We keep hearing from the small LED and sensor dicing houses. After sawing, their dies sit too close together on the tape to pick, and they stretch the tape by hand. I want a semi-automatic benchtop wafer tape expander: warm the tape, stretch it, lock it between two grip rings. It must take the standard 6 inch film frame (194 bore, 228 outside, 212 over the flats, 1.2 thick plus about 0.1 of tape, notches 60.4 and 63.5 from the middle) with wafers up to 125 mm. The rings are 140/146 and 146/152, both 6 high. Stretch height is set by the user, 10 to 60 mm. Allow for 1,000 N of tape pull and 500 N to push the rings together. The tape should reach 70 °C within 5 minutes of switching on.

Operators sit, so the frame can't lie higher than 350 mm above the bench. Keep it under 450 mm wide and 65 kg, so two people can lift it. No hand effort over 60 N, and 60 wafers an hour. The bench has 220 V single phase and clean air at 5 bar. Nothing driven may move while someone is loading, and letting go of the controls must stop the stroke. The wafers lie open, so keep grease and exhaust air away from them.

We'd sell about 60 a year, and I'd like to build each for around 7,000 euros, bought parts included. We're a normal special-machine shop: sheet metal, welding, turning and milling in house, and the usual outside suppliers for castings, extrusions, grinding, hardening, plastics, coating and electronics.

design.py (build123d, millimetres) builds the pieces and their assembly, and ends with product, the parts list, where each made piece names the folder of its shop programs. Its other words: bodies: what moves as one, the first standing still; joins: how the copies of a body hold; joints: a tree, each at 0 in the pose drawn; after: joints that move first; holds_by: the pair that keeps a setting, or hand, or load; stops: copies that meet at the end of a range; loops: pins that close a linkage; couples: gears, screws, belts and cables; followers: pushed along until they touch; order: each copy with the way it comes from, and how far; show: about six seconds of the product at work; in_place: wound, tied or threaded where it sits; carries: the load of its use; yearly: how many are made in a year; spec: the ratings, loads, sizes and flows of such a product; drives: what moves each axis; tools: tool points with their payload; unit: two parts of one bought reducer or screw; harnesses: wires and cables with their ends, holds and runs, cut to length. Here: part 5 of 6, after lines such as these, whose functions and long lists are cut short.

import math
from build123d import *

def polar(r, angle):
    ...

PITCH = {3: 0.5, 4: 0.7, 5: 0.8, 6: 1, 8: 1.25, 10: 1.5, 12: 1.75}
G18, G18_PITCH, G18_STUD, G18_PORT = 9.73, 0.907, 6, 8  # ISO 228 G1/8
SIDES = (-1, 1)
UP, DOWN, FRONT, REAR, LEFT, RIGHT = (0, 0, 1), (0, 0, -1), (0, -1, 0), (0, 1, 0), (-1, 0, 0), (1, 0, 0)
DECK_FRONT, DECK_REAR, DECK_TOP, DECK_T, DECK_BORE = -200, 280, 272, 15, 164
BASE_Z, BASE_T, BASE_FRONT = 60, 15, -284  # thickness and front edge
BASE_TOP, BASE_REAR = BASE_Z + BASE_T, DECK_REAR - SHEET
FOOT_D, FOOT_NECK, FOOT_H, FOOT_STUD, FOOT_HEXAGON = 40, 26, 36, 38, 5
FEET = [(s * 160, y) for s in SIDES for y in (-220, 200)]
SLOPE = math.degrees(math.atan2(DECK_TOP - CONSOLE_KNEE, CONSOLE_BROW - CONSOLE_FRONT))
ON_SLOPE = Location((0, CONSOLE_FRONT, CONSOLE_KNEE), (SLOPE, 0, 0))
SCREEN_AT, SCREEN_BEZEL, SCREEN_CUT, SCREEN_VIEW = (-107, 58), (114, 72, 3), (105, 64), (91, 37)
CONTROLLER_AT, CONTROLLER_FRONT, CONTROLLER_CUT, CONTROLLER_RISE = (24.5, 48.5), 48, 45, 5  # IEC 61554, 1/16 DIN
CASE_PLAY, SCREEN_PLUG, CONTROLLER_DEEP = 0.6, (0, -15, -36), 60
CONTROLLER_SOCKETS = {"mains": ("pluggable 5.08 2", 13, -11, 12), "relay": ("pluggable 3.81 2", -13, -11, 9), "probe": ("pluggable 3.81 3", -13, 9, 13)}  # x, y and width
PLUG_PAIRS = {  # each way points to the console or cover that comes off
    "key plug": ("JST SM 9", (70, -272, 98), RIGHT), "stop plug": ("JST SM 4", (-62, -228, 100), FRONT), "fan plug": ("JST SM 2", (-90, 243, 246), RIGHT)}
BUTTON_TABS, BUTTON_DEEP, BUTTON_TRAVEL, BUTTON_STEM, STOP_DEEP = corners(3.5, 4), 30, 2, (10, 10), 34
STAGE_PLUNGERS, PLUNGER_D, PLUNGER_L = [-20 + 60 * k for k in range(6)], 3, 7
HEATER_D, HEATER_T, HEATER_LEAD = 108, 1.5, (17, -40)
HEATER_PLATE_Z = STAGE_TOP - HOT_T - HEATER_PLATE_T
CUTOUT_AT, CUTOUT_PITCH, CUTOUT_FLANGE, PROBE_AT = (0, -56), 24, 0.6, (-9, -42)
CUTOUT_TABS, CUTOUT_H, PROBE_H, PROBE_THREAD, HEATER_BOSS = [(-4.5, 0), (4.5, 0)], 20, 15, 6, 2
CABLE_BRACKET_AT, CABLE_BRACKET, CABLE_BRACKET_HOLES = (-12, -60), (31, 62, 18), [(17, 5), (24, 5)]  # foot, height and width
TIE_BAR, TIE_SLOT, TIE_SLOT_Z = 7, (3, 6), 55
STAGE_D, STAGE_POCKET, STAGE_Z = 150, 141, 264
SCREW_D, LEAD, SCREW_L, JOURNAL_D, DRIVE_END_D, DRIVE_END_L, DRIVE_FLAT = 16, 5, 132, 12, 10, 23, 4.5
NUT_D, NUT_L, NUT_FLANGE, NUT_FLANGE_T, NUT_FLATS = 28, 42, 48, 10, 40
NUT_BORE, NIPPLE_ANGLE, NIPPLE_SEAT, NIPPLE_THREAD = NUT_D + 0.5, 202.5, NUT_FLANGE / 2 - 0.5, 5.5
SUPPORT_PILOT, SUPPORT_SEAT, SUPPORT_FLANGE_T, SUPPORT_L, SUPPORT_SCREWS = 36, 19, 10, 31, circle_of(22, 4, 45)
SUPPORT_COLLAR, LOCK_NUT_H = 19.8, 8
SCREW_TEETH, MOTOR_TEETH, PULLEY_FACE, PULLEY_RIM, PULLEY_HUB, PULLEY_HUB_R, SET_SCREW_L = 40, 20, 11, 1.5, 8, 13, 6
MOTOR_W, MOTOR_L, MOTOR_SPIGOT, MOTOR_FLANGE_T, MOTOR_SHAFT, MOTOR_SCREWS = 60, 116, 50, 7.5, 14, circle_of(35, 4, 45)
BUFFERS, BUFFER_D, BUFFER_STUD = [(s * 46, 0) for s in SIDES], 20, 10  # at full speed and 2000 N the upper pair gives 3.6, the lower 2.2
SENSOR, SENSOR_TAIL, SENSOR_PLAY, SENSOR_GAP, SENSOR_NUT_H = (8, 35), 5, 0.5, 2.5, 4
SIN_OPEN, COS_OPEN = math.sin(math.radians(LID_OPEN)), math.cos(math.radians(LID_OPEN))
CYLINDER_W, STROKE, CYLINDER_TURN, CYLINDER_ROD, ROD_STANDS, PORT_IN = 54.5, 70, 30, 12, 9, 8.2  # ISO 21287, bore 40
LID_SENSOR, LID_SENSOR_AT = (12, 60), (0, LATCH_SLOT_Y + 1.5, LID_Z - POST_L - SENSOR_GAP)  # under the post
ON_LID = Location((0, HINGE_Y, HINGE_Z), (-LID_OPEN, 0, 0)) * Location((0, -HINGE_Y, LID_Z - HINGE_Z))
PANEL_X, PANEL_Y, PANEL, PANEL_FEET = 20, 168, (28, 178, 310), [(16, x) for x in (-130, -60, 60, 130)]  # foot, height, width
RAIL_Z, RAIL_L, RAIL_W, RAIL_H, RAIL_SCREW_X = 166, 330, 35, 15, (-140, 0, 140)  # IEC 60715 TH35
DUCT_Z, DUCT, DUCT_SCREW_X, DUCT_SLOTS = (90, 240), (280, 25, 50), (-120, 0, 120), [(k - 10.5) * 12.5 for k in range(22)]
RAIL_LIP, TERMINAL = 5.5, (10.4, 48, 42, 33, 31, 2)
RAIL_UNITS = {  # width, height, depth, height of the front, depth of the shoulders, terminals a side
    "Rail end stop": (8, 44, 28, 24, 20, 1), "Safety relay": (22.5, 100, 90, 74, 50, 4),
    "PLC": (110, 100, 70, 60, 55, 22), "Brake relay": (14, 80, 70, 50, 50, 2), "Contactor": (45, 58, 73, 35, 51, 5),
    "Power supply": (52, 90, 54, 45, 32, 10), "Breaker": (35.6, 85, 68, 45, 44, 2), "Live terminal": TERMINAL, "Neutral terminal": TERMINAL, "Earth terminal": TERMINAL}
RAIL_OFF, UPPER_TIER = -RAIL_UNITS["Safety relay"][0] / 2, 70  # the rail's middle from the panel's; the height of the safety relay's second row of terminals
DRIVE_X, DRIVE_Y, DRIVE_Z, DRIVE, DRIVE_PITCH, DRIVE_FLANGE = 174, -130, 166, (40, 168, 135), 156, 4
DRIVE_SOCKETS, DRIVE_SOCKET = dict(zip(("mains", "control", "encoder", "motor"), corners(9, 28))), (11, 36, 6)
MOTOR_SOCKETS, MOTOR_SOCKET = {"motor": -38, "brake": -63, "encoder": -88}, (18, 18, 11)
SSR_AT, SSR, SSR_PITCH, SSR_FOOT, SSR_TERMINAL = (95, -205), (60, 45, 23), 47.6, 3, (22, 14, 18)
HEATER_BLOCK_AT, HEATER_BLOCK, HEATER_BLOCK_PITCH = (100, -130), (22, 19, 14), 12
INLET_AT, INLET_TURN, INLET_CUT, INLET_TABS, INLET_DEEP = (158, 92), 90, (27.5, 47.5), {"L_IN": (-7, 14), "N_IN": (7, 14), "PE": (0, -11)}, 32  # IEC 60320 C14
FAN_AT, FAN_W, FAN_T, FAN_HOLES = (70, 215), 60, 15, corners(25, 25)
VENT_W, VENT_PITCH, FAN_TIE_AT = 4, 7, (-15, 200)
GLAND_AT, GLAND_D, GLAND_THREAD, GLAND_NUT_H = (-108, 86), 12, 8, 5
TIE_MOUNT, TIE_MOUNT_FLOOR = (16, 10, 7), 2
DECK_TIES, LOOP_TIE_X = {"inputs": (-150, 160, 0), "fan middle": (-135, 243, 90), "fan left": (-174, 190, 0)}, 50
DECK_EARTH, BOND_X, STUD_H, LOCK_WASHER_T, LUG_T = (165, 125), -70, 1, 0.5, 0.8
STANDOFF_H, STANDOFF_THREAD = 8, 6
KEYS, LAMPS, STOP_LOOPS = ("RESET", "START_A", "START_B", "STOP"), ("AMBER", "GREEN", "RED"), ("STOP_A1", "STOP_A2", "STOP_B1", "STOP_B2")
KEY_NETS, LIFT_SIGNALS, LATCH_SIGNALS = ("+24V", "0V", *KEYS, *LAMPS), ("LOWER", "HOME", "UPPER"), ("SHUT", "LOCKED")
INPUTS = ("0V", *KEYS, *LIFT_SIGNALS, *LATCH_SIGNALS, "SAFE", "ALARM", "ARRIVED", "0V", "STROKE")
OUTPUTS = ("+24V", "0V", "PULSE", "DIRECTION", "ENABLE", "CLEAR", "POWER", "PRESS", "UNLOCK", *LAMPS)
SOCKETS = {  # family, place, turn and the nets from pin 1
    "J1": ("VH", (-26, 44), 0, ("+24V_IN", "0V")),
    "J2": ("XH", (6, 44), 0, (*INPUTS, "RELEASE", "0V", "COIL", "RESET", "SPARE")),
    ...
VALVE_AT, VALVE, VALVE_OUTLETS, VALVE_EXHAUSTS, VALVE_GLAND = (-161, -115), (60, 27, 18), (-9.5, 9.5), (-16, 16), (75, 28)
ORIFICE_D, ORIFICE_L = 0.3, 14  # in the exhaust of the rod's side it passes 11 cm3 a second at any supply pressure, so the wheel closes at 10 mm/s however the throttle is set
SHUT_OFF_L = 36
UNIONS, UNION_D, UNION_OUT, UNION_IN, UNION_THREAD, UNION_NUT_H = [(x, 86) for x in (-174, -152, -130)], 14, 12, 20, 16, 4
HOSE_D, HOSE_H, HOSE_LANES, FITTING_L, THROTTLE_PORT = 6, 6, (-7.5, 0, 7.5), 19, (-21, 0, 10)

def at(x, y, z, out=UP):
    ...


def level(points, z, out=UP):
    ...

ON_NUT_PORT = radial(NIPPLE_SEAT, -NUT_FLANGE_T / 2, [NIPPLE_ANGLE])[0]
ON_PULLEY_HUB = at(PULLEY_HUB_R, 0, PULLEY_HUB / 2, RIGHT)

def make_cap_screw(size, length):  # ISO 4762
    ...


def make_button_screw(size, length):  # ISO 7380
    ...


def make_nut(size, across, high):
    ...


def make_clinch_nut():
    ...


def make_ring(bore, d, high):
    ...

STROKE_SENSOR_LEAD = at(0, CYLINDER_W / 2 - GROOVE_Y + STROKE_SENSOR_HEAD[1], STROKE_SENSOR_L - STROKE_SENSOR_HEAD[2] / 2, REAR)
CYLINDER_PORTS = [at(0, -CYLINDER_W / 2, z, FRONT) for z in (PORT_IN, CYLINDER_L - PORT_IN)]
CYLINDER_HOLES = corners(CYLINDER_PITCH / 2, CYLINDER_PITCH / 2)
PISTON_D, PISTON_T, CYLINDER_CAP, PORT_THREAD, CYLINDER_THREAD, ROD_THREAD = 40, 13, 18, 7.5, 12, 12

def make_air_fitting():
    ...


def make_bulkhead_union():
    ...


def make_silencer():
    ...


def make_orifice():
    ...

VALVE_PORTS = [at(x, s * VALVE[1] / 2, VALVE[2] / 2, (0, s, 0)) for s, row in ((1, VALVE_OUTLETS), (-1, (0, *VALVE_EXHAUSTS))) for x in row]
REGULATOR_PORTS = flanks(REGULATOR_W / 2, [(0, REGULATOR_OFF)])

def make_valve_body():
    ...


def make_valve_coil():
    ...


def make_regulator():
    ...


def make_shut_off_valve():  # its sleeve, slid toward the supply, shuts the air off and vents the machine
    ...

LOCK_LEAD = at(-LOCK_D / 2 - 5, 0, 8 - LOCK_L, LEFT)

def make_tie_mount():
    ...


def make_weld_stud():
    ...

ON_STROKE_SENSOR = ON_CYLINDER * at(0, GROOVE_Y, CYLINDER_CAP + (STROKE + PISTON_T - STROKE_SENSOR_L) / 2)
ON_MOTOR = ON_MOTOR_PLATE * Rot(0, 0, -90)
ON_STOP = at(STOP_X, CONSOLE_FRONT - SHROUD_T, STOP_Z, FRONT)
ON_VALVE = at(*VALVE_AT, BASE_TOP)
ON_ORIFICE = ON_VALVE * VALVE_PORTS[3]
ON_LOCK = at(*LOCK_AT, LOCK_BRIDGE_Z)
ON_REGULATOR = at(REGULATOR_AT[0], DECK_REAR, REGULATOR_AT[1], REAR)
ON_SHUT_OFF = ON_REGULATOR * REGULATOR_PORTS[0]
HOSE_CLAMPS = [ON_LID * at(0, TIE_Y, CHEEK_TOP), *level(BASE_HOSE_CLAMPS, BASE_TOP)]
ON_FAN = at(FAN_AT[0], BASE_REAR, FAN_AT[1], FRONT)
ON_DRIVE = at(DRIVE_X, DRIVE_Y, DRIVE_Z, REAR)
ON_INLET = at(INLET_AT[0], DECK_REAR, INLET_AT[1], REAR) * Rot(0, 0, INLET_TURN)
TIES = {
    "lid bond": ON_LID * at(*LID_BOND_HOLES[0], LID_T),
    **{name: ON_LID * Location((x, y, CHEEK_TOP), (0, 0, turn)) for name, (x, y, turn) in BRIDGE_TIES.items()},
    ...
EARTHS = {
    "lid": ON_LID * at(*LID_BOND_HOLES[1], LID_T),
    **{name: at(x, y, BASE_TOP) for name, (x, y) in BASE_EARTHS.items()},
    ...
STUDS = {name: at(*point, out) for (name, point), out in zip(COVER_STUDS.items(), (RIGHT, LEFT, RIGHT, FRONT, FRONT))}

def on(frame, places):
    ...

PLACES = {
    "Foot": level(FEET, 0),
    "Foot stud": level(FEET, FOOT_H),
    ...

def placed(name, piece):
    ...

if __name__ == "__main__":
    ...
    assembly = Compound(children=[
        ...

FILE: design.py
        *placed("Service clinch nut", make_clinch_nut()),  # Service clinch nut
        *placed("Tie mount", make_tie_mount()),  # Tie mount
        *placed("Tie mount screw", make_button_screw(4, 8)),  # Tie mount screw
        *placed("Earth lock washer", make_ring(4.3, 8, LOCK_WASHER_T)),  # Earth lock washer
        *placed("Earth screw", make_button_screw(4, 6)),  # Earth screw
        *placed("Earth stud", make_weld_stud()),  # Earth stud
        *placed("Stud lock washer", make_ring(4.3, 8, LOCK_WASHER_T)),  # Stud lock washer
        *placed("Earth nut", make_nut(4, 7, 3.2)),  # Earth nut
        *placed("Bulkhead union", make_bulkhead_union()),  # Bulkhead union
        *placed("Union nut", make_nut(UNION_D, 17, UNION_NUT_H)),  # Union nut
        ON_VALVE * make_valve_body(),  # Valve body-1
        ON_VALVE * make_valve_coil(),  # Valve coil-1
        *placed("Valve screw", make_cap_screw(3, 25)),  # Valve screw
        *placed("Valve fitting", make_air_fitting()),  # Valve fitting
        ON_ORIFICE * make_orifice(),  # Exhaust orifice-1
        *placed("Silencer", make_silencer()),  # Silencer
        ON_REGULATOR * make_regulator(),  # Filter regulator-1
        ON_SHUT_OFF * make_shut_off_valve(),  # Air shut-off-1
        *placed("Regulator fitting", make_air_fitting()),  # Regulator fitting
        *placed("Regulator screw", make_button_screw(4, 8)),  # Regulator screw
        *placed("Regulator nut", make_nut(4, 7, 3.2)),  # Regulator nut
    ])


def copies(*names):
    """All copies of the named pieces; a name with its number, or a group, stands for itself."""
    found = []
    for name in names:
        found += [name] if name[-1].isdigit() or name[0] == "@" else [f"{name}-{k + 1}" for k in range(len(PLACES.get(name, [name])))]
    return found


def put(way, travel, *names):
    """A step for each of the named pieces in turn, all from one side."""
    return [{"put": copies(name), "from": way, "travel": travel} for name in names]


def put_unit(way, travel, *names):
    return [{"put": copies(*names), "from": way, "travel": travel}]


def put_opposed(travel, *names, ways=(LEFT, RIGHT)):
    """Half of each piece's copies come from one side, and half from the other."""
    halves = [(every[:len(every) // 2], every[len(every) // 2:]) for every in map(copies, names)]
    return [{"put": half, "from": way, "travel": travel} for pair in halves for half, way in zip(pair, ways)]


def put_around(travel, name, way=1):
    """Each copy comes along its own axis."""
    return [{"put": [copy], "from": tuple(Plane(place).z_dir * way), "travel": travel} for copy, place in zip(copies(name), PLACES[name])]


def copy_at(piece, table, name):
    return f"{piece}-{list(table).index(name) + 1}"


def put_ties(way, *names):
    return [{"put": [copy_at(piece, TIES, name) for name in names], "from": way, "travel": 15} for piece in ("Tie mount", "Tie mount screw")]


def put_earths(way, *names):
    return [{"put": [copy_at(piece, EARTHS, name) for name in names], "from": way, "travel": 15} for piece in ("Earth lock washer", "Earth screw")]


def group(name, first, *steps):
    return [{"group": name, "steps": [{"put": copies(*first)}, *sum(steps, [])]}]


def joined(how, name, to):
    guests, hosts = copies(name), copies(to)
    return [[copy, hosts[k * len(hosts) // len(guests)], how] for k, copy in enumerate(guests)]


def made(material, finish, *names, **more):
    return {name: {"folder": name.lower().replace(" ", "_"), "material": material, "finish": finish, **more} for name in names}


def standard(size, finish, *names):
    return {name: {"bought": size, "finish": finish} for name in names}


def unit(sold_as, material, finish, grams, *threads, **more):
    return {"bought": sold_as, "material": material, "finish": finish, "grams": grams, **({"threads": sum(threads, [])} if threads else {}), **more}


def threads(male, d, pitch, length, places=(Location(),)):
    """Threads that run from each place against its z axis."""
    return [{"male": male, "d": d, "pitch": pitch, "from": tuple(p.position), "to": tuple((p * at(0, 0, -length)).position)} for p in places]


def nut_thread(d, pitch, high):
    return threads(False, d, pitch, high, [at(0, 0, high)])


LID_UP, LID_DOWN = (0, SIN_OPEN, COS_OPEN), (0, -SIN_OPEN, -COS_OPEN)
LID_FRONT, LID_REAR = (0, -COS_OPEN, SIN_OPEN), (0, COS_OPEN, -SIN_OPEN)
SLOPE_OUT, SLOPE_IN = (0, *polar(1, SLOPE + 90)), (0, *polar(1, SLOPE - 90))
LENSES = dict(zip(("reset key", "left start key", "right start key", "stop key"), copies("Amber lens", "Green lens", "Red lens")))
GUIDES = dict(zip(("left guide pin", "right guide pin"), copies("Guide pin")))
ALUMINIUM, SATIN, BLACK, WHITE, STAINLESS, BLACKENED = "aluminium 6061-T6", "anodised aluminium", "black anodised", "white paint", "stainless steel", "blackened steel"
FOOT_UNIT = "levelling foot, rubber 40 x 36, stud M10 x 38, 70 kg"
SCREEN_UNIT = "touch panel 3.8 inch, cut-out 105 x 64, 24 V 2 W"
CONTROLLER_UNIT = "panel temperature controller 48 x 48, 60 deep, 230 V 5 W, 12 V output for SSR, plug-in terminals"
BUTTON_UNIT = "lit push button 16 mm, 24 x 18, momentary, 3 A, lamp 24 V"
STOP_UNIT = "emergency stop button 16 mm, fluted 30 mm head, twist release, 2 NC, 3 A"
SCREW_UNIT = "ball screw and nut 16 x 5, thread 132 long, 7.6 kN"
SUPPORT_UNIT = "fixed screw support FK12, flange 54, pilot 36"
FREE_UNIT = "free screw support FF12, flange 52, pilot 34"
SERVO_UNIT = "AC servo motor 60 flange, 0.2 kW, 3000 rpm, brake"
STRUT_UNIT = "gas spring 6/15 with eyes 18 x 8, bore 10, stroke 90, length 250, 100 N, oil-damped at full extension"
GUIDE_UNIT = "spring-loaded locating pin 4, plain sleeve 6 x 10, stroke 3, 1 to 2 N"
CYLINDER_UNIT = "compact air cylinder 40 x 70, ISO 21287, inside thread M8, 12 deep, centring boss 28, magnet piston, slow-speed seals"
SENSOR_UNIT = "inductive sensor M8, 4 mm, PNP 24 V, with lead"
LOCK_UNIT = "solenoid locking bolt 6, stroke 6, nose M12, spring-locked, 2000 N across, two forced monitoring contacts, hand release, 24 V 6 W continuous, with lead"
FAN_UNIT = "axial fan 60 x 60 x 15 with brushless motor, 24 V 2 W, 28 m3/h"
VALVE_UNIT = "pneumatic solenoid valve 5/2, G1/8, one coil, spring return, 24 V DC 3 W"


# Ends and holds of the harnesses
def end(copy, by, place, **more):
    return {"on": copies(copy)[0], "by": by, "at": tuple(place.position), "out": tuple(Plane(place).z_dir), "row": tuple(Plane(place).x_dir), **more}


def pins(copy, by, names, places):
    middle = sum((place.position for place in places), Vector()) / len(places)
    return {**end(copy, by, places[0]), "at": tuple(middle), "pins": {name: tuple(place.position) for name, place in zip(names, places)}}


def clamps(name, side, first, names, upper=False):
    """Terminals on the upper or lower side of a rail unit, counted from the left."""
    wide, high, _, nose, shoulder, poles = RAIL_UNITS[name]
    out, span = (UPPER_TIER, nose) if upper else (0.55 * shoulder, high)
    x, y, z = PLACES[name][0].position + Vector(-wide / 2, RAIL_LIP + out, side[2] * (span / 2 - 8))
    return pins(name, "ferrule", names, [at(x + (first + k + 0.5) * wide / poles, y, z, side) for k in range(len(names))])


def safety_clamps(ref, side):
    return {f"safety {k}": clamps("Safety relay", side, 0, SOCKETS[ref][3][4 * k:4 * k + 4], upper=k) for k in range(2)}


def controller_plug(name):
    by, x, y, _ = CONTROLLER_SOCKETS[name]
    return end("Temperature controller", by, ON_SLOPE * at(*CONTROLLER_AT, 0) * at(x, y, -CONTROLLER_DEEP, DOWN))


def inline(name, mate):
    """One half of a plug pair between the base and what comes off it."""
    by, point, way = PLUG_PAIRS[name]
    return {name: {"by": by, "at": point, "out": tuple(Vector(way) * (1 if mate in ("Console", "Fan") else -1)), "row": UP, "mates": f"{mate}.{name}"}}


def relay_clamps(side, names):
    x, y, z = SSR_TERMINAL
    return pins("Solid state relay", "fork", names, on(at(*SSR_AT, BASE_TOP), [at(side[0] * x, s * y, z, side) for s in SIDES]))


def block_clamps(side):
    places = [at(s * HEATER_BLOCK_PITCH / 2, side[1] * HEATER_BLOCK[1] / 2, 6, side) for s in SIDES]
    return pins("Ceramic terminal", "ferrule", ("HEAT", "N_ON"), on(at(*HEATER_BLOCK_AT, BASE_TOP), places))


def earth(name, way, **more):
    return end(copy_at("Earth screw", EARTHS, name), "ring M4", EARTHS[name] * at(0, 0, LOCK_WASHER_T), out=way, row=tuple(Plane(EARTHS[name]).z_dir), **more)


def stud(name, way):
    return end(copy_at("Earth stud", STUDS, name), "ring M4", STUDS[name] * at(0, 0, STUD_H + LOCK_WASHER_T), out=way, row=tuple(Plane(STUDS[name]).z_dir))


def plugs(*refs):
    return {ref: {"board": "Interface board-1", "ref": ref} for ref in refs}


def drive_plug(name, by):
    return end("Servo drive", by, ON_DRIVE * Location((*DRIVE_SOCKETS[name], DRIVE[2] + DRIVE_SOCKET[2]), (0, 0, 90)))


def motor_lead(name):
    return end("Servo case", "lead", ON_MOTOR * at(0, (MOTOR_W + MOTOR_SOCKET[1]) / 2, MOTOR_SOCKETS[name], REAR))


def sensor_leads(piece, signals, size=SENSOR):
    return {signal: end(copy, "lead", place * at(0, 0, -size[1] - SENSOR_TAIL, DOWN)) for signal, copy, place in zip(signals, copies(piece), PLACES[piece])}


def port(piece, k, place=at(0, 0, FITTING_L)):
    return end(f"{piece}-{k}", "fitting", PLACES[piece][k - 1] * place)


def ties(d, *names):
    """Cable ties round a bundle of that diameter."""
    return {name: {"tie": copy_at("Tie mount", TIES, name), "at": tuple((TIES[name] * at(0, 0, TIE_MOUNT[2] + d / 2)).position), "along": tuple(Plane(TIES[name]).y_dir)} for name in names}


def lane(clamp, k):
    place = HOSE_CLAMPS[clamp - 1] * at(HOSE_LANES[k], 0, HOSE_H, REAR)
    return {"by": f"Hose clamp-{clamp}", "at": tuple(place.position), "along": tuple(Plane(place).z_dir)}


def branch(x, y, z, along=RIGHT):
    return {"at": (x, y, z), "along": along}


def slot_x(terminals):
    return min((PANEL_X + x for x in DUCT_SLOTS), key=lambda x: abs(x - terminals["at"][0]))


def breakouts(duct, y, ends):
    """Where the wires of all ends but the last leave the trunk in a duct."""
    return {f"{name} slot": branch(slot_x(ends[name]), y, DUCT_Z[duct - 1]) for name in list(ends)[:-1]}


def dressed(*run):
    return {"via": list(run), "dressed": True}


def in_duct(duct, y, entry, ends):
    """A trunk that enters a duct, and a branch through the nearest slot to each end."""
    z, trunk = DUCT_Z[duct - 1], [entry, *breakouts(duct, y, ends)]
    clear_z = z + math.copysign(DUCT[1] / 2 + 4, RAIL_Z - z)
    *names, last = ends
    return [*[{"via": [a, 0, b], "in": f"Duct-{duct}"} for a, b in zip(trunk, trunk[1:])],
            *[dressed(f"{name} slot", 0, (slot_x(ends[name]), y + 6, clear_z), name) for name in names],
            dressed(trunk[-1], 0, (slot_x(ends[last]), y, z), (slot_x(ends[last]), y + 6, clear_z), last)]


def over_lid(x, y, z):
    return tuple((ON_LID * at(x, y, z)).position)


def lead(net, start, finish, amps=0.3):
    return [net, start, finish, f"AWG24 {'black' if net == '0V' else 'red' if net[0] == '+' else 'blue'}", amps]


def loom(ref, *targets, nets=None):
    """A wire from each pin of a plug to the terminal of that net's name."""
    return [lead(net, f"{ref}.{k}", f"{target}.{net}") for k, (net, target) in enumerate(zip(nets or SOCKETS[ref][3], targets), 1)]


def board_cables(ref, kind, d, colours, *targets, skip=0):
    """Cables that share a socket's pins in turn."""
    return [{"kind": kind, "d": d, "from": ref, "to": target,
             "cores": [[SOCKETS[ref][3][skip + n * len(colours) + k], str(skip + n * len(colours) + k + 1), str(k + 1), colour, 0.3] for k, colour in enumerate(colours)]}
            for n, target in enumerate(targets)]

def hose(name, after, start, finish, run, **holds):
    return {"name": name, "after": after, "ends": {"from": start, "to": finish}, "holds": holds, "runs": [["from", *run, "to"]],
            "cables": [{"kind": "black PU hose 6x4", "d": HOSE_D, "from": "from", "to": "to"}]}


def bond(name, after, start, finish, run, holds={}):
    return {"name": name, "after": after, "ends": {"from": start, "to": finish}, "holds": holds, "runs": [["from", *run, "to"]],
            "wires": [["PE", "from.1", "to.1", "1.5 mm2 flex green-yellow"]]}


LIVE, NEUTRAL, EARTH, SENSOR_CORES = "0.75 mm2 brown", "0.75 mm2 blue", "0.75 mm2 green-yellow", ("brown", "blue", "black", "white")
MAINS_Y, SIGNAL_Y = PANEL_Y + 18, PANEL_Y + 36  # their lanes in the ducts
UNION_OUTSIDE, UNION_INSIDE = at(0, 0, UNION_OUT), at(0, 0, -UNION_IN, DOWN)
WIRED, PIPED, CLOSED = "Strut screw-4", "Rear strip screw-1", "Rear cover screw-1"  # the machine is wired while it is open all round, and the console on the bench
CONSOLE_WIRED = "Emergency stop nut-1"
MAINS_ABOVE = {"N top": clamps("Neutral terminal", UP, 0, "12"), "L top": clamps("Live terminal", UP, 0, "12"),
               "breaker in": clamps("Breaker", UP, 0, ("L_IN", "N_IN")), "contactor in": clamps("Contactor", UP, 3, "NL")}
MAINS_BELOW = {"N bottom": clamps("Neutral terminal", DOWN, 0, "12"), "L bottom": clamps("Live terminal", DOWN, 0, "12"), "breaker out": clamps("Breaker", DOWN, 0, "LN"),
               "supply": clamps("Power supply", DOWN, 5, "LN"), "contactor out": clamps("Contactor", DOWN, 3, ("N_ON", "L_ON"))}
SIGNALS_ABOVE = {**{f"inputs {k}": clamps("PLC", UP, 5 + 5 * k, INPUTS[5 * k:5 * k + 5]) for k in range(3)}, "relay": clamps("Brake relay", UP, 0, ("RELEASE", "0V")),
                 "contactor": clamps("Contactor", UP, 0, ("COIL", "RESET")), "supply": clamps("Power supply", UP, 4, "1234")}
SIGNALS_BELOW = {"serial": clamps("PLC", DOWN, 1, "123"), **{f"outputs {k}": clamps("PLC", DOWN, 7 + 8 * k, OUTPUTS[6 * k:6 * k + 6]) for k in range(2)},
                 "relay": clamps("Brake relay", DOWN, 0, ("MOTION_HIGH", "BRAKE")), "contactor": clamps("Contactor", DOWN, 0, ("0V", "RESTART"))}

# Mains, 220 V 5 A, from the switched inlet with its 5 A fuse, through the C6 breaker (harness Mains):
#   always on: 24 V supply, 0.4 A; temperature controller, 0.03 A
#   through the contactor: servo drive, 2 A; solid state relay, ceramic terminal, cut-out and heater, 1.1 A (Stage)
# Servo drive: motor, 1.6 A (Motor); encoder (Encoder). Temperature controller: thermocouple (Stage); solid state relay, 12 V (Heater control)
# 24 V 2.5 A from the rail supply to the PLC, 0.5 A, and to the board's 2 A fuse (Inputs):
#   PLC outputs (Outputs): pulse, direction, enable and clear to the drive (Servo control); three lamps (Console, Keys);
#     the valve's coil, 0.13 A, and the lock's, 0.25 A, which frees the latch only while stage and wheel are home (Console); the contactor's coil, 0.13 A, through the safety relay
#   PLC inputs (Inputs): four keys (Console, Keys); lid shut and latch locked (Console); home and both limits, which also stop the drive itself (Lift sensors);
#     the press's place, 0 to 10 V: the rings are joined when it reads PRESS_REACH less the lift (Stroke); the safety relay's state; the drive's alarm and in-position (Servo control)
#   hold to run: each green key works a relay of its own on the board. Their contacts lie in series with the valve's coil, and with the input that lets the drive rise (Servo control),
#     so neither one key nor the PLC alone closes the gap under the wheel. The PLC asks that both keys are let go between cycles
#   safety relay, 0.13 A (Inputs, Outputs): both contacts of the stop button (Console, Stop button) go to it, and both outputs of the lid sensor, each through a contact of the lock (Console).
#     Any of them opens both poles of the motion supply, which feeds the drive's safe torque off and the brake, and is the return of the valve's coil: the lift stops and the wheel goes up.
#     The stop button also drops the contactor, and the amber key resets it through the contactor's mirror contact
#   brake, 0.3 A, by the brake relay, which the drive releases (Servo control); touch panel, 0.1 A, with RS-485 (Console); fan, 0.1 A (Fan)
# Earth: from the inlet to the rail terminal, and on to base, deck and drive (Mains); from the base to stage body and heater plate (Stage)
#   and to the rear strip and each cover; from the deck to the lid (six bonds)
# Air, 5 bar: shut-off, regulator, valve, throttles, cylinder (six hoses). The valve has no shut position: one side of the piston vents at its silencer, the other back through the shut-off
HARNESSES = [
    {"name": "Mains", "after": WIRED,
     "ends": {"inlet": pins("Mains inlet", "spade 4.8", INLET_TABS, on(ON_INLET, level(INLET_TABS.values(), -INLET_DEEP, DOWN))),
              **MAINS_ABOVE, **MAINS_BELOW, "PE top": clamps("Earth terminal", UP, 0, "12"), "PE bottom": clamps("Earth terminal", DOWN, 0, "12"),
              "drive": drive_plug("mains", "pluggable 5.08 3"), "controller": controller_plug("mains"),
              "relay": relay_clamps(RIGHT, ("L_ON", "HEAT")), "heater": block_clamps(REAR), "base": earth("main", RIGHT), "deck": earth("deck", REAR)},
     "holds": {"upper": branch(166, MAINS_Y, DUCT_Z[1]), **breakouts(2, MAINS_Y, MAINS_ABOVE), "lower": branch(166, MAINS_Y, DUCT_Z[0]), **breakouts(1, MAINS_Y, MAINS_BELOW),
               **ties(9, "mains rear"), **ties(6, "mains riser", "mains middle", "mains front", "mains relay"), **ties(5, "mains console")},
     "runs": [*in_duct(2, MAINS_Y, "upper", MAINS_ABOVE), *in_duct(1, MAINS_Y, "lower", MAINS_BELOW), dressed("upper", 0, "PE top"), dressed("lower", 0, "PE bottom"),
              ["inlet", 62, "lower"], ["deck", 70, "upper"], ["upper", 126, (185, 176, 232), (182, 152, 200), "mains riser", 86, "mains rear"],
              ["lower", 65, "mains rear", 120, "mains middle", 90, "mains front", 95, "mains relay", 92, "mains console", 190, "controller"],
              ["mains rear", 60, "base"], ["mains rear", 130, "drive"], ["mains relay", 50, "relay"], ["mains front", 75, "heater"]],
     "wires": [["L_IN", "inlet.L_IN", "breaker in.L_IN", LIVE, 3.5], ["N_IN", "inlet.N_IN", "breaker in.N_IN", NEUTRAL, 3.5],
               *[[net, f"{net} {point}", f"{load}.{net}", wire, amps] for net, wire in (("L", LIVE), ("N", NEUTRAL))
                 for point, load, amps in (("bottom.1", "breaker out", 3.5), ("bottom.2", "supply", 0.4), ("top.1", "contactor in", 3.1))],
               ["L", "L top.2", "controller.1", LIVE, 0.03], ["N", "N top.2", "controller.2", NEUTRAL, 0.03],
               ["L_ON", "contactor out.L_ON", "drive.1", LIVE, 2], ["N_ON", "contactor out.N_ON", "drive.2", NEUTRAL, 2],
               ["L_ON", "contactor out.L_ON", "relay.L_ON", LIVE, 1.1], ["HEAT", "relay.HEAT", "heater.HEAT", LIVE, 1.1], ["N_ON", "contactor out.N_ON", "heater.N_ON", NEUTRAL, 1.1],
               *[["PE", f"PE {point}", to, EARTH] for point, to in (("top.1", "inlet.PE"), ("top.2", "deck.1"), ("bottom.1", "base.1"), ("bottom.2", "drive.3"))]]},
    {"name": "Stage", "after": WIRED,
     "ends": {"heater": end("Heater", "lead", at(*HEATER_LEAD, HEATER_PLATE_Z - HEATER_BOSS, DOWN)),
              "cut-out": {**pins("Thermal cut-out", "spade 6.3", "12", on(at(*CUTOUT_AT, HEATER_PLATE_Z, DOWN), level(CUTOUT_TABS, CUTOUT_H))), "after": "Cut-out screw-2"},
              "probe": end("Thermocouple", "lead", at(*PROBE_AT, HEATER_PLATE_Z - PROBE_H, DOWN)),
              **{name: earth(name, way, after=copy_at("Earth screw", EARTHS, name)) for name, way in (("stage body", LEFT), ("heater plate", FRONT))},
              "terminal": block_clamps(FRONT), "stage earth": earth("stage", FRONT), "heater earth": earth("heater", FRONT), "controller": controller_plug("probe")},
     "holds": {"bracket": {"tie": "Cable bracket-1", "along": DOWN,
                           "at": (CABLE_BRACKET_AT[0] + 3, CABLE_BRACKET_AT[1] + (TIE_BAR - CABLE_BRACKET[2]) / 2, STAGE_Z - TIE_SLOT_Z)},
               **ties(6, "stage loop"), "stage branch": branch(80, -175, 175, DOWN)},
     "runs": [["heater", 85, "bracket"], ["cut-out", 47, "bracket"], ["probe", 67, "bracket"], ["stage body", 75, "bracket"], ["heater plate", 104, "bracket"],
              {"via": ["bracket", 215, (20, -100, 125), (LOOP_TIE_X, -131, 175), "stage loop", 125, (LOOP_TIE_X, -135, 228), (75, -168, 228), "stage branch"], "cover": "braid"},
              ["stage branch", 120, "terminal"], ["stage branch", 120, "stage earth"], ["stage branch", 124, "heater earth"], ["stage branch", 160, "controller"]],
     "wires": [["HEAT", "terminal.HEAT", "cut-out.1", "0.5 mm2 silicone brown", 1.1], ["HEATER", "cut-out.2", "heater.1", "0.5 mm2 silicone brown", 1.1],
               ["N_ON", "heater.2", "terminal.N_ON", "0.5 mm2 silicone blue", 1.1],
               *[["PE", f"{a}.1", f"{b}.1", "0.75 mm2 silicone green-yellow"] for a, b in (("stage body", "stage earth"), ("heater plate", "heater earth"))]],
     "cables": [{"kind": "2x0.14 screened type K thermocouple flex cable", "d": 2.8, "from": "probe", "to": "controller", "cores": [["K+", "1", "1", "green", 0], ["K-", "2", "2", "white", 0]]}]},
    {"name": "Heater control", "after": WIRED, "ends": {"controller": controller_plug("relay"), "relay": relay_clamps(LEFT, "12")},
     "runs": [{"via": ["controller", 170, "relay"], "cover": "twisted"}],
     "wires": [["SSR+", "controller.1", "relay.1", "AWG22 red", 0.02], ["SSR-", "controller.2", "relay.2", "AWG22 black", 0.02]]},
    {"name": "Inputs", "after": WIRED,
     "ends": {**plugs("J1", "J2", "J14"), "PLC supply": clamps("PLC", UP, 0, "12"), **safety_clamps("J14", UP), **SIGNALS_ABOVE},
     "holds": {**ties(11, "inputs"), "riser": branch(-128, 108, 160, UP), "entry": branch(-126, SIGNAL_Y, DUCT_Z[1]), **breakouts(2, SIGNAL_Y, SIGNALS_ABOVE)},
     "runs": [["J1", 62, "riser"], ["J2", 72, "riser"], ["J14", 74, "riser"], {"via": ["riser", 120, "inputs", 54, "entry"], "cover": "spiral"},
              dressed("inputs", 0, "safety 0"), dressed("inputs", 0, (-150, 225, 235), "safety 1"), dressed("entry", 0, "PLC supply"), *in_duct(2, SIGNAL_Y, "entry", SIGNALS_ABOVE)],
     "wires": [["+24V_IN", "supply.1", "J1.1", "0.5 mm2 red", 1.5], ["+24V_IN", "supply.2", "PLC supply.1", "0.5 mm2 red", 0.5],
               ["0V", "supply.3", "J1.2", "0.5 mm2 black", 1.5], ["0V", "supply.4", "PLC supply.2", "0.5 mm2 black", 0.5],
               *loom("J2", *[f"inputs {k // 5}" for k in range(len(INPUTS))], *2 * ["relay"], *2 * ["contactor"]), *loom("J14", *4 * ["safety 0"], *4 * ["safety 1"])]},
    {"name": "Outputs", "after": WIRED,
     "ends": {**plugs("J3", "J4", "J15"), **safety_clamps("J15", DOWN), **SIGNALS_BELOW},
     "holds": {**ties(10, "outputs"), "entry": branch(-124, SIGNAL_Y, DUCT_Z[0]), **breakouts(1, SIGNAL_Y, SIGNALS_BELOW)},
     "runs": [["J3", 55, "outputs"], ["J4", 90, "outputs"], ["J15", 70, "outputs"], {"via": ["outputs", 52, "entry"], "cover": "spiral"},
              dressed("outputs", 0, "safety 0"), dressed("outputs", 0, (-150, 225, 104), "safety 1"), *in_duct(1, SIGNAL_Y, "entry", SIGNALS_BELOW)],
     "wires": [*loom("J3", *[f"outputs {k // 6}" for k in range(len(OUTPUTS))], *2 * ["relay"], *2 * ["contactor"]), *loom("J15", *4 * ["safety 0"], *4 * ["safety 1"])],
     "cables": board_cables("J4", "3x0.14 twisted cable", 3.4, ("green", "yellow", "black"), "serial")},
    {"name": "Console", "after": WIRED,
     "ends": {**plugs("J5", "J6", "J7", "J8"), **sensor_leads("Lid sensor", ["SHUT"], LID_SENSOR), "lock": end("Lock body", "lead", ON_LOCK * LOCK_LEAD),
              **inline("key plug", "Keys"), **inline("stop plug", "Stop button"),
              "screen": end("Touch panel", "pluggable 3.81 5", ON_SLOPE * at(*SCREEN_AT, 0) * at(*SCREEN_PLUG, DOWN)),
              "valve": end("Valve coil", "lead", ON_VALVE * at(*VALVE_GLAND, VALVE[2] / 2, RIGHT))},
     "holds": {**ties(11, "console rear", "console front"), **ties(6, "console left", "keys")},
     "runs": [["J5", 75, "console rear"], ["J6", 90, "console rear"], ["J7", 95, "console rear"], ["J8", 105, "console rear"],
              {"via": ["console rear", 100, "console front", 138, "keys", 62, "key plug"], "cover": "spiral"},
              ["console front", 150, "valve"], ["console front", 135, "SHUT"], ["console front", 146, "lock"],
              ["console front", 70, "stop plug"], ["console front", 80, "console left", 185, "screen"]],
     "wires": [*[lead(net, f"J5.{k}", f"key plug.{k}") for k, net in enumerate(KEY_NETS, 1)],
               *[lead(net, f"J5.{len(KEY_NETS) + k}", f"stop plug.{k}") for k, net in enumerate(STOP_LOOPS, 1)]],
     "cables": [*board_cables("J6", "5x0.14 twisted cable", 4.4, ("red", "black", "green", "yellow", "grey"), "screen"),
                *board_cables("J7", "4x0.14 cable", 3.6, SENSOR_CORES, "SHUT"), *board_cables("J7", "6x0.14 cable", 4.6, (*SENSOR_CORES, "grey", "pink"), "lock", skip=4),
                *board_cables("J8", "2x0.25 cable", 4, SENSOR_CORES[:2], "valve")]},
    {"name": "Keys", "after": CONSOLE_WIRED,
     "ends": {**inline("key plug", "Console"),
              **{key: pins(copy, "solder", ("+24V", key, "0V", lamp), on(place, level(BUTTON_TABS, -BUTTON_DEEP, DOWN)))
                 for key, lamp, copy, place in zip(KEYS, ("AMBER", "GREEN", "GREEN", "RED"), copies("Button body"), PLACES["Button body"])}},
     "holds": {"key branch": branch(150, -250, 140, (0.2, -0.4, -0.9))},
     "runs": [{"via": ["key plug", 140, (150, -275, 85), "key branch"], "cover": "spiral"}, *[["key branch", length, key] for key, length in zip(KEYS, (88, 70, 58, 64))]],
     "wires": [*loom("key plug", "RESET", "RESET", *KEYS, "RESET", "START_A", "STOP", nets=KEY_NETS), lead("GREEN", "START_A.GREEN", "START_B.GREEN", 0.02),
               *[lead(net, f"{a}.{net}", f"{b}.{net}", 0.1) for net in KEY_NETS[:2] for a, b in zip(KEYS, KEYS[1:])]]},
    {"name": "Stop button", "after": CONSOLE_WIRED,
     "ends": {**inline("stop plug", "Console"), "button": pins("Emergency stop body", "solder", STOP_LOOPS, on(ON_STOP, level(BUTTON_TABS, -STOP_DEEP, DOWN)))},
     "runs": [{"via": ["stop plug", 185, (-60, -285, 125), (-85, -235, 145), "button"], "cover": "ties"}], "wires": loom("stop plug", *4 * ["button"], nets=STOP_LOOPS)},
    {"name": "Lift sensors", "after": WIRED, "ends": {**plugs("J11"), **sensor_leads("Lift sensor", LIFT_SIGNALS)}, "holds": ties(7, "sensors right", "sensors left"),
     "runs": [["LOWER", 100, "sensors right"], ["HOME", 55, "sensors right"], ["UPPER", 140, "sensors right"], {"via": ["sensors right", 150, "sensors left", 120, "J11"], "cover": "ties"}],
     "cables": board_cables("J11", "3x0.14 cable", 3.2, SENSOR_CORES[:3], *LIFT_SIGNALS)},
    {"name": "Servo control", "after": WIRED, "ends": {**plugs("J9", "J10"), "drive": drive_plug("control", "D-sub 15"), "brake": motor_lead("brake")},
     "holds": {**ties(8, "servo left", "servo middle"), **ties(6, "servo right")},
     "runs": [["J9", 150, "servo left", 104, "servo middle", 66, "servo right", 145, "drive"], ["J10", 150, "servo left"], ["servo middle", 90, "brake"]],
     "cables": [*board_cables("J9", "14x0.14 screened cable", 6.5,
                              ("red", "black", "white", "brown", "green", "yellow", "grey", "pink", "blue", "violet", "grey-pink", "red-blue", "white-green", "brown-green"), "drive"),
                *board_cables("J10", "2x0.25 cable", 4, SENSOR_CORES[:2], "brake")]},
    {"name": "Motor", "after": WIRED, "ends": {"drive": drive_plug("motor", "pluggable 5.08 4"), "servo": motor_lead("motor")}, "holds": ties(6, "motor"),
     "runs": [["drive", 95, "motor", 82, "servo"]],
     "cables": [{"kind": "4x0.5 screened cable", "d": 6.2, "from": "drive", "to": "servo",
                 "cores": [["U", "1", "1", "red", 1.6], ["V", "2", "2", "white", 1.6], ["W", "3", "3", "black", 1.6], ["PE", "4", "4", "green-yellow", 0]]}]},
    {"name": "Encoder", "after": WIRED, "ends": {"drive": drive_plug("encoder", "D-sub 9"), "motor": motor_lead("encoder")}, "holds": ties(5, "encoder"),
     "runs": [["drive", 142, "encoder", 102, "motor"]],
     "cables": [{"kind": "4x0.14 screened cable", "d": 4.6, "from": "drive", "to": "motor",
                 "cores": [["E5V", "1", "1", "red", 0.1], ["E0V", "2", "2", "black", 0.1], ["SD+", "3", "3", "blue", 0], ["SD-", "4", "4", "violet", 0]]}]},
    {"name": "Fan", "after": PIPED, "ends": {**plugs("J13"), **inline("fan plug", "Fan lead")}, "holds": ties(4, "fan middle", "fan left", "fan riser"),
     "runs": [["fan plug", 35, "fan middle", 75, "fan left", 138, (-150, 160, 205), "fan riser", 100, "J13"]], "cables": board_cables("J13", "2x0.14 cable", 3.2, ("red", "black"), "fan plug")},
    {"name": "Fan lead", "after": "Fan nut-1", "ends": {**inline("fan plug", "Fan"), "fan": end("Fan frame", "lead", ON_FAN * at(-FAN_W / 2, -15, FAN_T / 2, LEFT))},
     "holds": {"cover": {"tie": "Rear cover-1", "at": (FAN_TIE_AT[0], BASE_REAR - 2, FAN_TIE_AT[1]), "along": RIGHT}},
     "runs": [{"via": ["fan plug", 148, (-35, 246, 240), (-55, 262, 212), "cover", 58, "fan"], "cover": "sleeve"}],
     "wires": [lead(net, f"fan plug.{k}", f"fan.{k}", 0.1) for k, net in enumerate(SOCKETS["J13"][3], 1)]},
    {"name": "Stroke", "after": PIPED, "ends": {"J12": {**plugs("J12")["J12"], "fitted_in_place": True}, "sensor": end("Stroke sensor", "lead", ON_STROKE_SENSOR * STROKE_SENSOR_LEAD)},
     "holds": {**ties(6, "stroke sensor"), "lid": lane(1, 2), "gland": {"by": "Cable gland-1", "at": (GLAND_AT[0], DECK_REAR + 6, GLAND_AT[1]), "along": FRONT}},
     "runs": [["sensor", 125, "stroke sensor"], {"via": ["stroke sensor", 108, "lid", 550, "gland", 315, (-120, 240, 96), (-168, 205, 100), (-166, 120, 112), "J12"], "cover": "sleeve"}],
     "cables": board_cables("J12", "4x0.14 flex cable", 4.4, SENSOR_CORES, "sensor")},
    hose("Air feed", PIPED, port("Regulator fitting", 1), port("Bulkhead union", 1, UNION_OUTSIDE), [262, (-22, 328, 92), (-55, 316, 58), (-130, 318, 52), (-172, 330, 62)]),
    hose("Valve feed", PIPED, port("Valve fitting", 3), port("Bulkhead union", 1, UNION_INSIDE), [290, (-172, -180, 120), (-181, -130, 150), "front", 131, "rear", 123], front=lane(2, 0), rear=lane(3, 0)),
    hose("Lifting air, inside", PIPED, port("Valve fitting", 1), port("Bulkhead union", 2, UNION_INSIDE), [94, "front", 131, "rear", 125], front=lane(2, 1), rear=lane(3, 1)),
    hose("Pressing air, inside", PIPED, port("Valve fitting", 2), port("Bulkhead union", 3, UNION_INSIDE), [96, "front", 131, "rear", 130], front=lane(2, 2), rear=lane(3, 2)),
    hose("Lifting air", PIPED, port("Throttle", 1, at(*THROTTLE_PORT, LEFT)), port("Bulkhead union", 2, UNION_OUTSIDE), [255, over_lid(-60, -10, 186), "lid", 560], lid=lane(1, 0)),
    hose("Pressing air", PIPED, port("Throttle", 2, at(*THROTTLE_PORT, LEFT)), port("Bulkhead union", 3, UNION_OUTSIDE),
         [148, over_lid(-20, -66, 222), "hose front", 72, "hose rear", 118, "lid", 546], lid=lane(1, 1), **ties(HOSE_D, "hose front", "hose rear")),
    bond("Lid bond", CLOSED, earth("lid", LID_FRONT), earth("deck edge", RIGHT), [55, "lid bond", 155], ties(3, "lid bond")),
    bond("Console bond", WIRED, earth("console", LEFT), stud("console", DOWN), [165]),
    bond("Rear strip bond", PIPED, earth("strip", RIGHT, after=WIRED), stud("strip", LEFT), [66]),
    bond("Rear cover bond", PIPED, earth("rear", RIGHT), stud("rear", UP), [260, (138, 242, 130), (141, 248, 200), (156, 262, 228)]),
    bond("Left cover bond", CLOSED, earth("left", LEFT), stud("left", DOWN), [122]),
    bond("Right cover bond", CLOSED, earth("right", REAR), stud("right", DOWN), [125]),
]

product = {
    "name": "Wafer tape expander",
    "yearly": 60,
    "pieces": {
        **made(ALUMINIUM, SATIN, "Base", threads=threads(False, 10, PITCH[10], BASE_T, level(FEET, 0, DOWN))),
        **made(ALUMINIUM, SATIN, "Deck", "Front pillar", "Rear pillar", "Cover block", "Seat base", "Frame seat", "Stage body", "Lift plate", "Lift spacer",
               "Carriage", "Motor plate", "Tension bar", "Lid", "Press wheel", "Press hub"),
        **made(ALUMINIUM, SATIN, "Hot plate"),
        **made(ALUMINIUM, "aluminium", "Heater plate"),
        **made("steel C45", BLACKENED, "Hinge bar"),
        **made(ALUMINIUM, BLACK, "Hinge block", "Deck block", "Lid block", "Cheek", "Bridge", "Tie plate"),
        **made("steel DC01", WHITE, "Side cover", "Rear cover", "Console face", "Console side"),
        **made("galvanised steel DX51D", "zinc steel", "Sensor bracket", "Sensor flag", "Sensor plate", "Belt guard", "Bearing cap", "Cable bracket", "Electrical panel",
               "Drive bracket", "Service cover"),
        **made("G10 laminate", "#b9c98f plastic", "Insulator"),
        **made("phenolic laminate", "black plastic", "Friction plate"),
        **made("hardened shaft steel", "ground steel", "Guide rod"),
        **made("acetal (POM)", "black plastic", "Hose clamp", "Latch well"),
        **made("polycarbonate (PC)", "#dfe9ee plastic", "Press guard foot", "Press guard wall", "Press guard roof", "Press guard collar"),  # clear
        **made("stainless steel 304", STAINLESS, "Handle", "Stage skirt", "Latch shim"),
        **made("stainless steel 420", "grey steel", "Latch post", "Latch cam"),  # hardened, then given a hard carbon coating (DLC) that runs dry
        **made("stainless steel 420", STAINLESS, "Latch rod"),
        **made("stainless steel 17-4PH", STAINLESS, "Latch hub"),  # the bar is bought aged, H1150
        **made("stainless steel 303", STAINLESS, "Strut sleeve", "Latch grip"),
        **made("FR4", "green plastic", "Interface board"),
        **made("steel DC01", WHITE, "Rear strip"),
        **made(ALUMINIUM, SATIN, "Lock bridge"),
        **standard("ISO4762 M3x6", STAINLESS, "Cut-out screw", "Board screw"),
        **standard("ISO4762 M3x8", STAINLESS, "Cable bracket screw", "Belt guard screw"),
        **standard("ISO4762 M3x20", STAINLESS, "Ceramic terminal screw"),
        **standard("ISO4762 M3x25", STAINLESS, "Valve screw"),
        **standard("ISO4762 M4x8", STAINLESS, "Drive screw"),
        **standard("ISO4762 M4x12", STAINLESS, "Ball bush screw", "Sensor bracket screw", "Relay screw"),
        **standard("ISO4762 M4x16", BLACKENED, "Lid block screw", "Free support screw"),
        **standard("ISO4762 M4x20", STAINLESS, "Heater plate screw", "Support screw", "Tension bar screw", "Hose clamp screw"),
        **standard("ISO4762 M4x25", STAINLESS, "Cover block screw"),
        **standard("ISO4762 M4x35", STAINLESS, "Sensor plate screw"),
        **standard("ISO4762 M5x12", STAINLESS, "Cam screw", "Bracket screw"),
        **standard("ISO4762 M5x16", STAINLESS, "Frame seat screw", "Servo screw", "Wheel screw"),
        **standard("ISO4762 M5x20", STAINLESS, "Base screw", "Deck screw", "Latch post screw"),
        **standard("ISO4762 M5x25", STAINLESS, "Seat base screw"),
        **standard("ISO4762 M5x25", BLACKENED, "Deck block screw", "Bridge screw"),
        **standard("ISO4762 M5x30", STAINLESS, "Lock bridge screw"),
        **standard("ISO4762 M6x16", STAINLESS, "Stage screw", "Cylinder screw"),
        **standard("ISO4762 M6x20", STAINLESS, "Upper spacer screw"),
        **standard("ISO4762 M6x25", STAINLESS, "Lower spacer screw", "Carriage screw", "Hinge bar screw"),
        **standard("ISO4762 M6x30", STAINLESS, "Hinge block screw"),
        **standard("ISO4762 M6x40", STAINLESS, "Handle screw"),
        **standard("ISO4762 M8x20", STAINLESS, "Cheek screw"),
        **standard("ISO4762 M8x80", STAINLESS, "Press hub screw"),
        **standard("ISO7380 M3x6", STAINLESS, "Skirt screw"),
        **standard("ISO7380 M3x8", BLACKENED, "Side cover screw", "Rear cover screw", "Rear strip screw", "Console screw"),
        **standard("ISO7380 M3x10", STAINLESS, "Flag screw"),
        **standard("ISO7380 M4x6", STAINLESS, "Rail screw", "Duct screw", "Earth screw", "Service cover screw"),
        **standard("ISO7380 M4x8", STAINLESS, "Regulator screw", "Tie mount screw", "Press guard screw"),
        **standard("ISO7380 M4x25", STAINLESS, "Fan screw"),
        **standard("ISO7380 M5x20", BLACKENED, "Ball nut screw"),
        **standard("ISO7380 M6x25", BLACKENED, "Strut screw"),
        **standard("ISO4017 M4x25", STAINLESS, "Draw screw"),
        **standard("ISO4017 M5x20", STAINLESS, "Motor plate screw"),
        **standard("ISO10642 M3x16", STAINLESS, "Hot plate screw"),
        **standard("ISO4026 M4x6", BLACKENED, "Pulley set screw"),
        **standard("ISO4032 M4", STAINLESS, "Regulator nut", "Earth nut"),
        **standard("ISO10511 M4", STAINLESS, "Fan nut"),
        **standard("CLINCH M4", "zinc steel", "Panel clinch nut", "Tie clinch nut", "Drive clinch nut", "Service clinch nut"),
        **standard("ISO4032 M10", "zinc steel", "Foot nut"),
        **standard("ISO4035 M8x1", "nickel", "Lift sensor nut"),
        **standard("ISO7089 M5", STAINLESS, "Motor plate washer", "Servo washer"),
        **standard("ISO7089 M6", BLACKENED, "Strut washer"),
        **standard("ISO2338 5x16", BLACKENED, "Cheek dowel", "Bridge dowel", "Hinge bar dowel", "Hinge block dowel", "Centre pin", "Friction plate pin"),
        **standard("MAGNET 4x2", "nickel", "Frame magnet"),
        "Guide pin": unit(GUIDE_UNIT, "bearing steel", BLACKENED, 0.8),
        "Guide pin sleeve": unit(GUIDE_UNIT, "mild steel", BLACKENED, 1.4),
        "Clamp ring": unit("O-ring 202 x 3.5, silicone, 60 Shore A", "silicone", "light grey rubber", 7.3),
        "Hinge spring": unit("disc spring 40 x 20.4 x 1, DIN 2093 series C, 2.3 high, 1000 N as fitted at 1.4", "spring steel", BLACKENED, 7.3),
        "Latch wave washer": unit("wave spring washer for bearing 626, 18.6 x 15.3 x 0.25, 25 N", "spring steel", BLACKENED, 0.2, flexible=True),
        "Latch thrust washer": unit("shim ring DIN 988, 13 x 19 x 0.5", "mild steel", BLACKENED, 0.6),
        "Latch stop pin": unit("hardened dowel pin 5 m6 x 16, steel, ISO 8734", "bearing steel", "ground steel", 2.4),
        "Cam washer": unit("large washer M5, 5.3 x 15 x 1.2", STAINLESS, STAINLESS, 1.5),
        "Board standoff": unit("hexagon standoff M3 x 8, male and female", "brass", "nickel", 1.8,
                               threads(True, 3, PITCH[3], STANDOFF_THREAD), threads(False, 3, PITCH[3], STANDOFF_THREAD, [at(0, 0, STANDOFF_H)])),
        **{name: unit("ball plunger M3 x 7, slots at both ends, steel, 1.5 to 3 N", "mild steel", BLACKENED, 0.3, threads(True, PLUNGER_D, PITCH[PLUNGER_D], PLUNGER_L))
           for name in ("Stage plunger", "Wheel plunger")},
        "Foot": unit(FOOT_UNIT, "rubber", "black rubber", 45),
        "Foot stud": unit(FOOT_UNIT, "zinc steel", "zinc steel", 38, threads(True, 10, PITCH[10], FOOT_STUD - FOOT_HEXAGON, [at(0, 0, FOOT_STUD)])),
        "Lower buffer": unit("polyurethane stop buffer 20 x 15, 95 Shore A, stud M6 x 10", "rubber PU", "black rubber", 10, threads(True, 6, PITCH[6], BUFFER_STUD)),
        "Upper buffer": unit("polyurethane stop buffer 20 x 25, 95 Shore A, stud M6 x 10", "rubber PU", "black rubber", 14, threads(True, 6, PITCH[6], BUFFER_STUD)),
        "Hinge bush": unit("flanged composite bush 12 x 14 x 12, flange 20", "mild steel strip with sintered bronze and PTFE lining", BLACKENED, 5),
        "Latch bush": unit("flanged composite bush 12 x 14 x 7, flange 20", "mild steel strip with sintered bronze and PTFE lining", BLACKENED, 3.4),
        "Ball bush": unit("linear ball bush 16 x 28 x 37, flanged, 774 N", "bearing steel", "ground steel", 120),
        "Ball screw": unit(SCREW_UNIT, "bearing steel", "bright steel", 225, threads(True, SCREW_D, LEAD, SCREW_L),
                           threads(True, JOURNAL_D, 1, LOCK_NUT_H + 3, [at(0, 0, SUPPORT_L + LOCK_NUT_H)])),
        "Ball nut": unit(SCREW_UNIT, "bearing steel", "grey steel", 200, threads(False, SCREW_D, LEAD, NUT_L, [at(0, 0, NUT_L - NUT_FLANGE_T)]),
                         threads(False, 6, PITCH[6], NIPPLE_THREAD + 0.5, [ON_NUT_PORT])),
        "Grease nipple": unit("grease nipple DIN 71412 A M6", "zinc steel", "zinc steel", 3, threads(True, 6, PITCH[6], NIPPLE_THREAD)),
        "Screw support housing": unit(SUPPORT_UNIT, "steel C45", BLACKENED, 130),
        "Screw support inner": unit(SUPPORT_UNIT, "bearing steel", "ground steel", 25),
        "Bearing lock nut": unit("bearing lock nut M12 x 1", "steel C45", BLACKENED, 12, nut_thread(JOURNAL_D, 1, LOCK_NUT_H)),
        "Free support housing": unit(FREE_UNIT, "steel C45", BLACKENED, 60),
        "Free support bearing": unit(FREE_UNIT, "bearing steel", "ground steel", 20),
        "Screw circlip": unit("shaft circlip DIN 471 10 x 1, groove 9.6 x 1.1", "spring steel", BLACKENED, 0.43, flexible=True),
        "Servo case": unit(SERVO_UNIT, "aluminium and steel", "black paint", 1180),
        "Servo shaft": unit(SERVO_UNIT, "steel C45", "steel", 140),
        "Motor pulley": unit("timing pulley HTD 5M, 20 teeth, 9 mm belt, bore 14, keyway", "aluminium 6061", "aluminium", 24,
                             threads(False, 4, PITCH[4], PULLEY_HUB_R - MOTOR_SHAFT / 2, [ON_PULLEY_HUB])),
        "Screw pulley": unit("timing pulley HTD 5M, 40 teeth, 9 mm belt, bore 10", "aluminium 6061", "aluminium", 120,
                             threads(False, 4, PITCH[4], PULLEY_HUB_R - DRIVE_END_D / 2, [ON_PULLEY_HUB])),
        "Belt": unit("timing belt round-tooth 5 mm, 9 wide, endless, 375 long, 75 teeth", "rubber", "black rubber", 12, flexible=True),
        "Gas spring rod": unit(STRUT_UNIT, "steel C35", "chrome", 40),
        "Gas spring tube": unit(STRUT_UNIT, "mild steel S235", "black paint", 60),
        "Gas spring eye": unit(STRUT_UNIT, "steel C35", "chrome", 16),
        "Cylinder body": unit(CYLINDER_UNIT, "aluminium", "aluminium", 530, threads(False, 6, PITCH[6], CYLINDER_THREAD, level(CYLINDER_HOLES, 0, DOWN)),
                              threads(False, G18, G18_PITCH, PORT_THREAD, CYLINDER_PORTS)),
        "Cylinder rod": unit(CYLINDER_UNIT, STAINLESS, STAINLESS, 120, threads(False, 8, PITCH[8], ROD_THREAD, [at(0, 0, -ROD_STANDS, DOWN)])),
        "Throttle": unit("one-way flow control elbow G1/8, 6 mm tube, exhaust throttle", "brass", "nickel", 22, threads(True, G18, G18_PITCH, G18_STUD)),
        "Stroke sensor": unit("magnetic piston position sensor for a 4 mm groove, range 80, 0.1 repeat, 24 V, 0 to 10 V out, with lead and clamp screw", "pa6", "black plastic", 6),
        "Lid sensor": unit("fail-safe inductive sensor M12 x 60, 4 mm, two tested outputs, PL d, 24 V, with lead", "brass, nickel plated", "nickel", 35, threads(True, LID_SENSOR[0], 1, LID_SENSOR[1])),
        "Lid sensor nut": unit("thin brass nut M12 x 1", "brass", "nickel", 4.5, nut_thread(LID_SENSOR[0], 1, SENSOR_NUT_H)),
        "Valve body": unit(VALVE_UNIT, "aluminium", "aluminium", 58, threads(False, G18, G18_PITCH, G18_PORT, VALVE_PORTS)),
        "Valve coil": unit(VALVE_UNIT, "pa6 over copper", "black plastic", 63),
        **{name: unit("push-in pneumatic fitting G1/8, 6 mm tube, straight, 10 bar", "brass", "nickel", 11, threads(True, G18, G18_PITCH, G18_STUD))
           for name in ("Valve fitting", "Regulator fitting")},
        "Exhaust orifice": unit("fixed orifice adapter G1/8 male and female, bore 0.3, 10 bar", "brass", "brass", 14,
                                threads(True, G18, G18_PITCH, G18_STUD), threads(False, G18, G18_PITCH, G18_PORT, [at(0, 0, ORIFICE_L)])),
        "Silencer": unit("sintered bronze silencer G1/8", "bronze", "brass", 8, threads(True, G18, G18_PITCH, G18_STUD)),

        "Filter regulator": unit("filter-regulator G1/8 with gauge, backflow check and bracket, 5 micron, 500 L/min", "aluminium, zinc and pc", "grey paint", 260,
                                 threads(False, G18, G18_PITCH, G18_PORT, REGULATOR_PORTS)),
        "Air shut-off": unit("hand slide valve 3/2, G1/8 male and female, venting, 10 bar", "brass and aluminium", "nickel", 32,
                             threads(True, G18, G18_PITCH, G18_STUD), threads(False, G18, G18_PITCH, G18_PORT, [at(0, 0, SHUT_OFF_L)])),
        "Bulkhead union": unit("push-in bulkhead union M14 x 1, 6 mm tube, 10 bar", "brass", "nickel", 24, threads(True, UNION_D, 1, UNION_THREAD)),
        "Union nut": unit("thin brass nut M14 x 1", "brass", "nickel", 3.5, nut_thread(UNION_D, 1, UNION_NUT_H)),
        "Cable gland": unit("nylon cable gland M12 x 1.5, for 3 to 6.5", "pa6", "black plastic", 4, threads(True, GLAND_D, 1.5, GLAND_THREAD)),
        "Gland nut": unit("nylon lock nut M12 x 1.5", "pa6", "black plastic", 0.8, nut_thread(GLAND_D, 1.5, GLAND_NUT_H)),
        "Tie mount": unit("screw-down cable tie saddle 16 x 10 x 7, M4", "pa6", "white plastic", 0.8),
        **{name: unit("serrated lock washer DIN 6798 A 4.3", STAINLESS, STAINLESS, 0.2) for name in ("Earth lock washer", "Stud lock washer")},
        "Earth stud": unit("capacitor-discharge earth stud M4 x 10", "mild steel S235", "copper", 1, threads(True, 4, PITCH[4], 10 - STUD_H, [at(0, 0, 10)])),
        "Ceramic terminal": unit("porcelain screw terminal block, 2-way, 2.5 mm2, 400 V", "porcelain", "white plastic", 13),
        "Heater": unit("mica disc heater 108 x 1.5, 230 V 250 W", "mica and stainless steel", STAINLESS, 50),
        "Gap pad": unit("soft silicone gap pad, disc 108 x 1, 3 W/mK, to 200 C", "silicone", "grey rubber", 24),
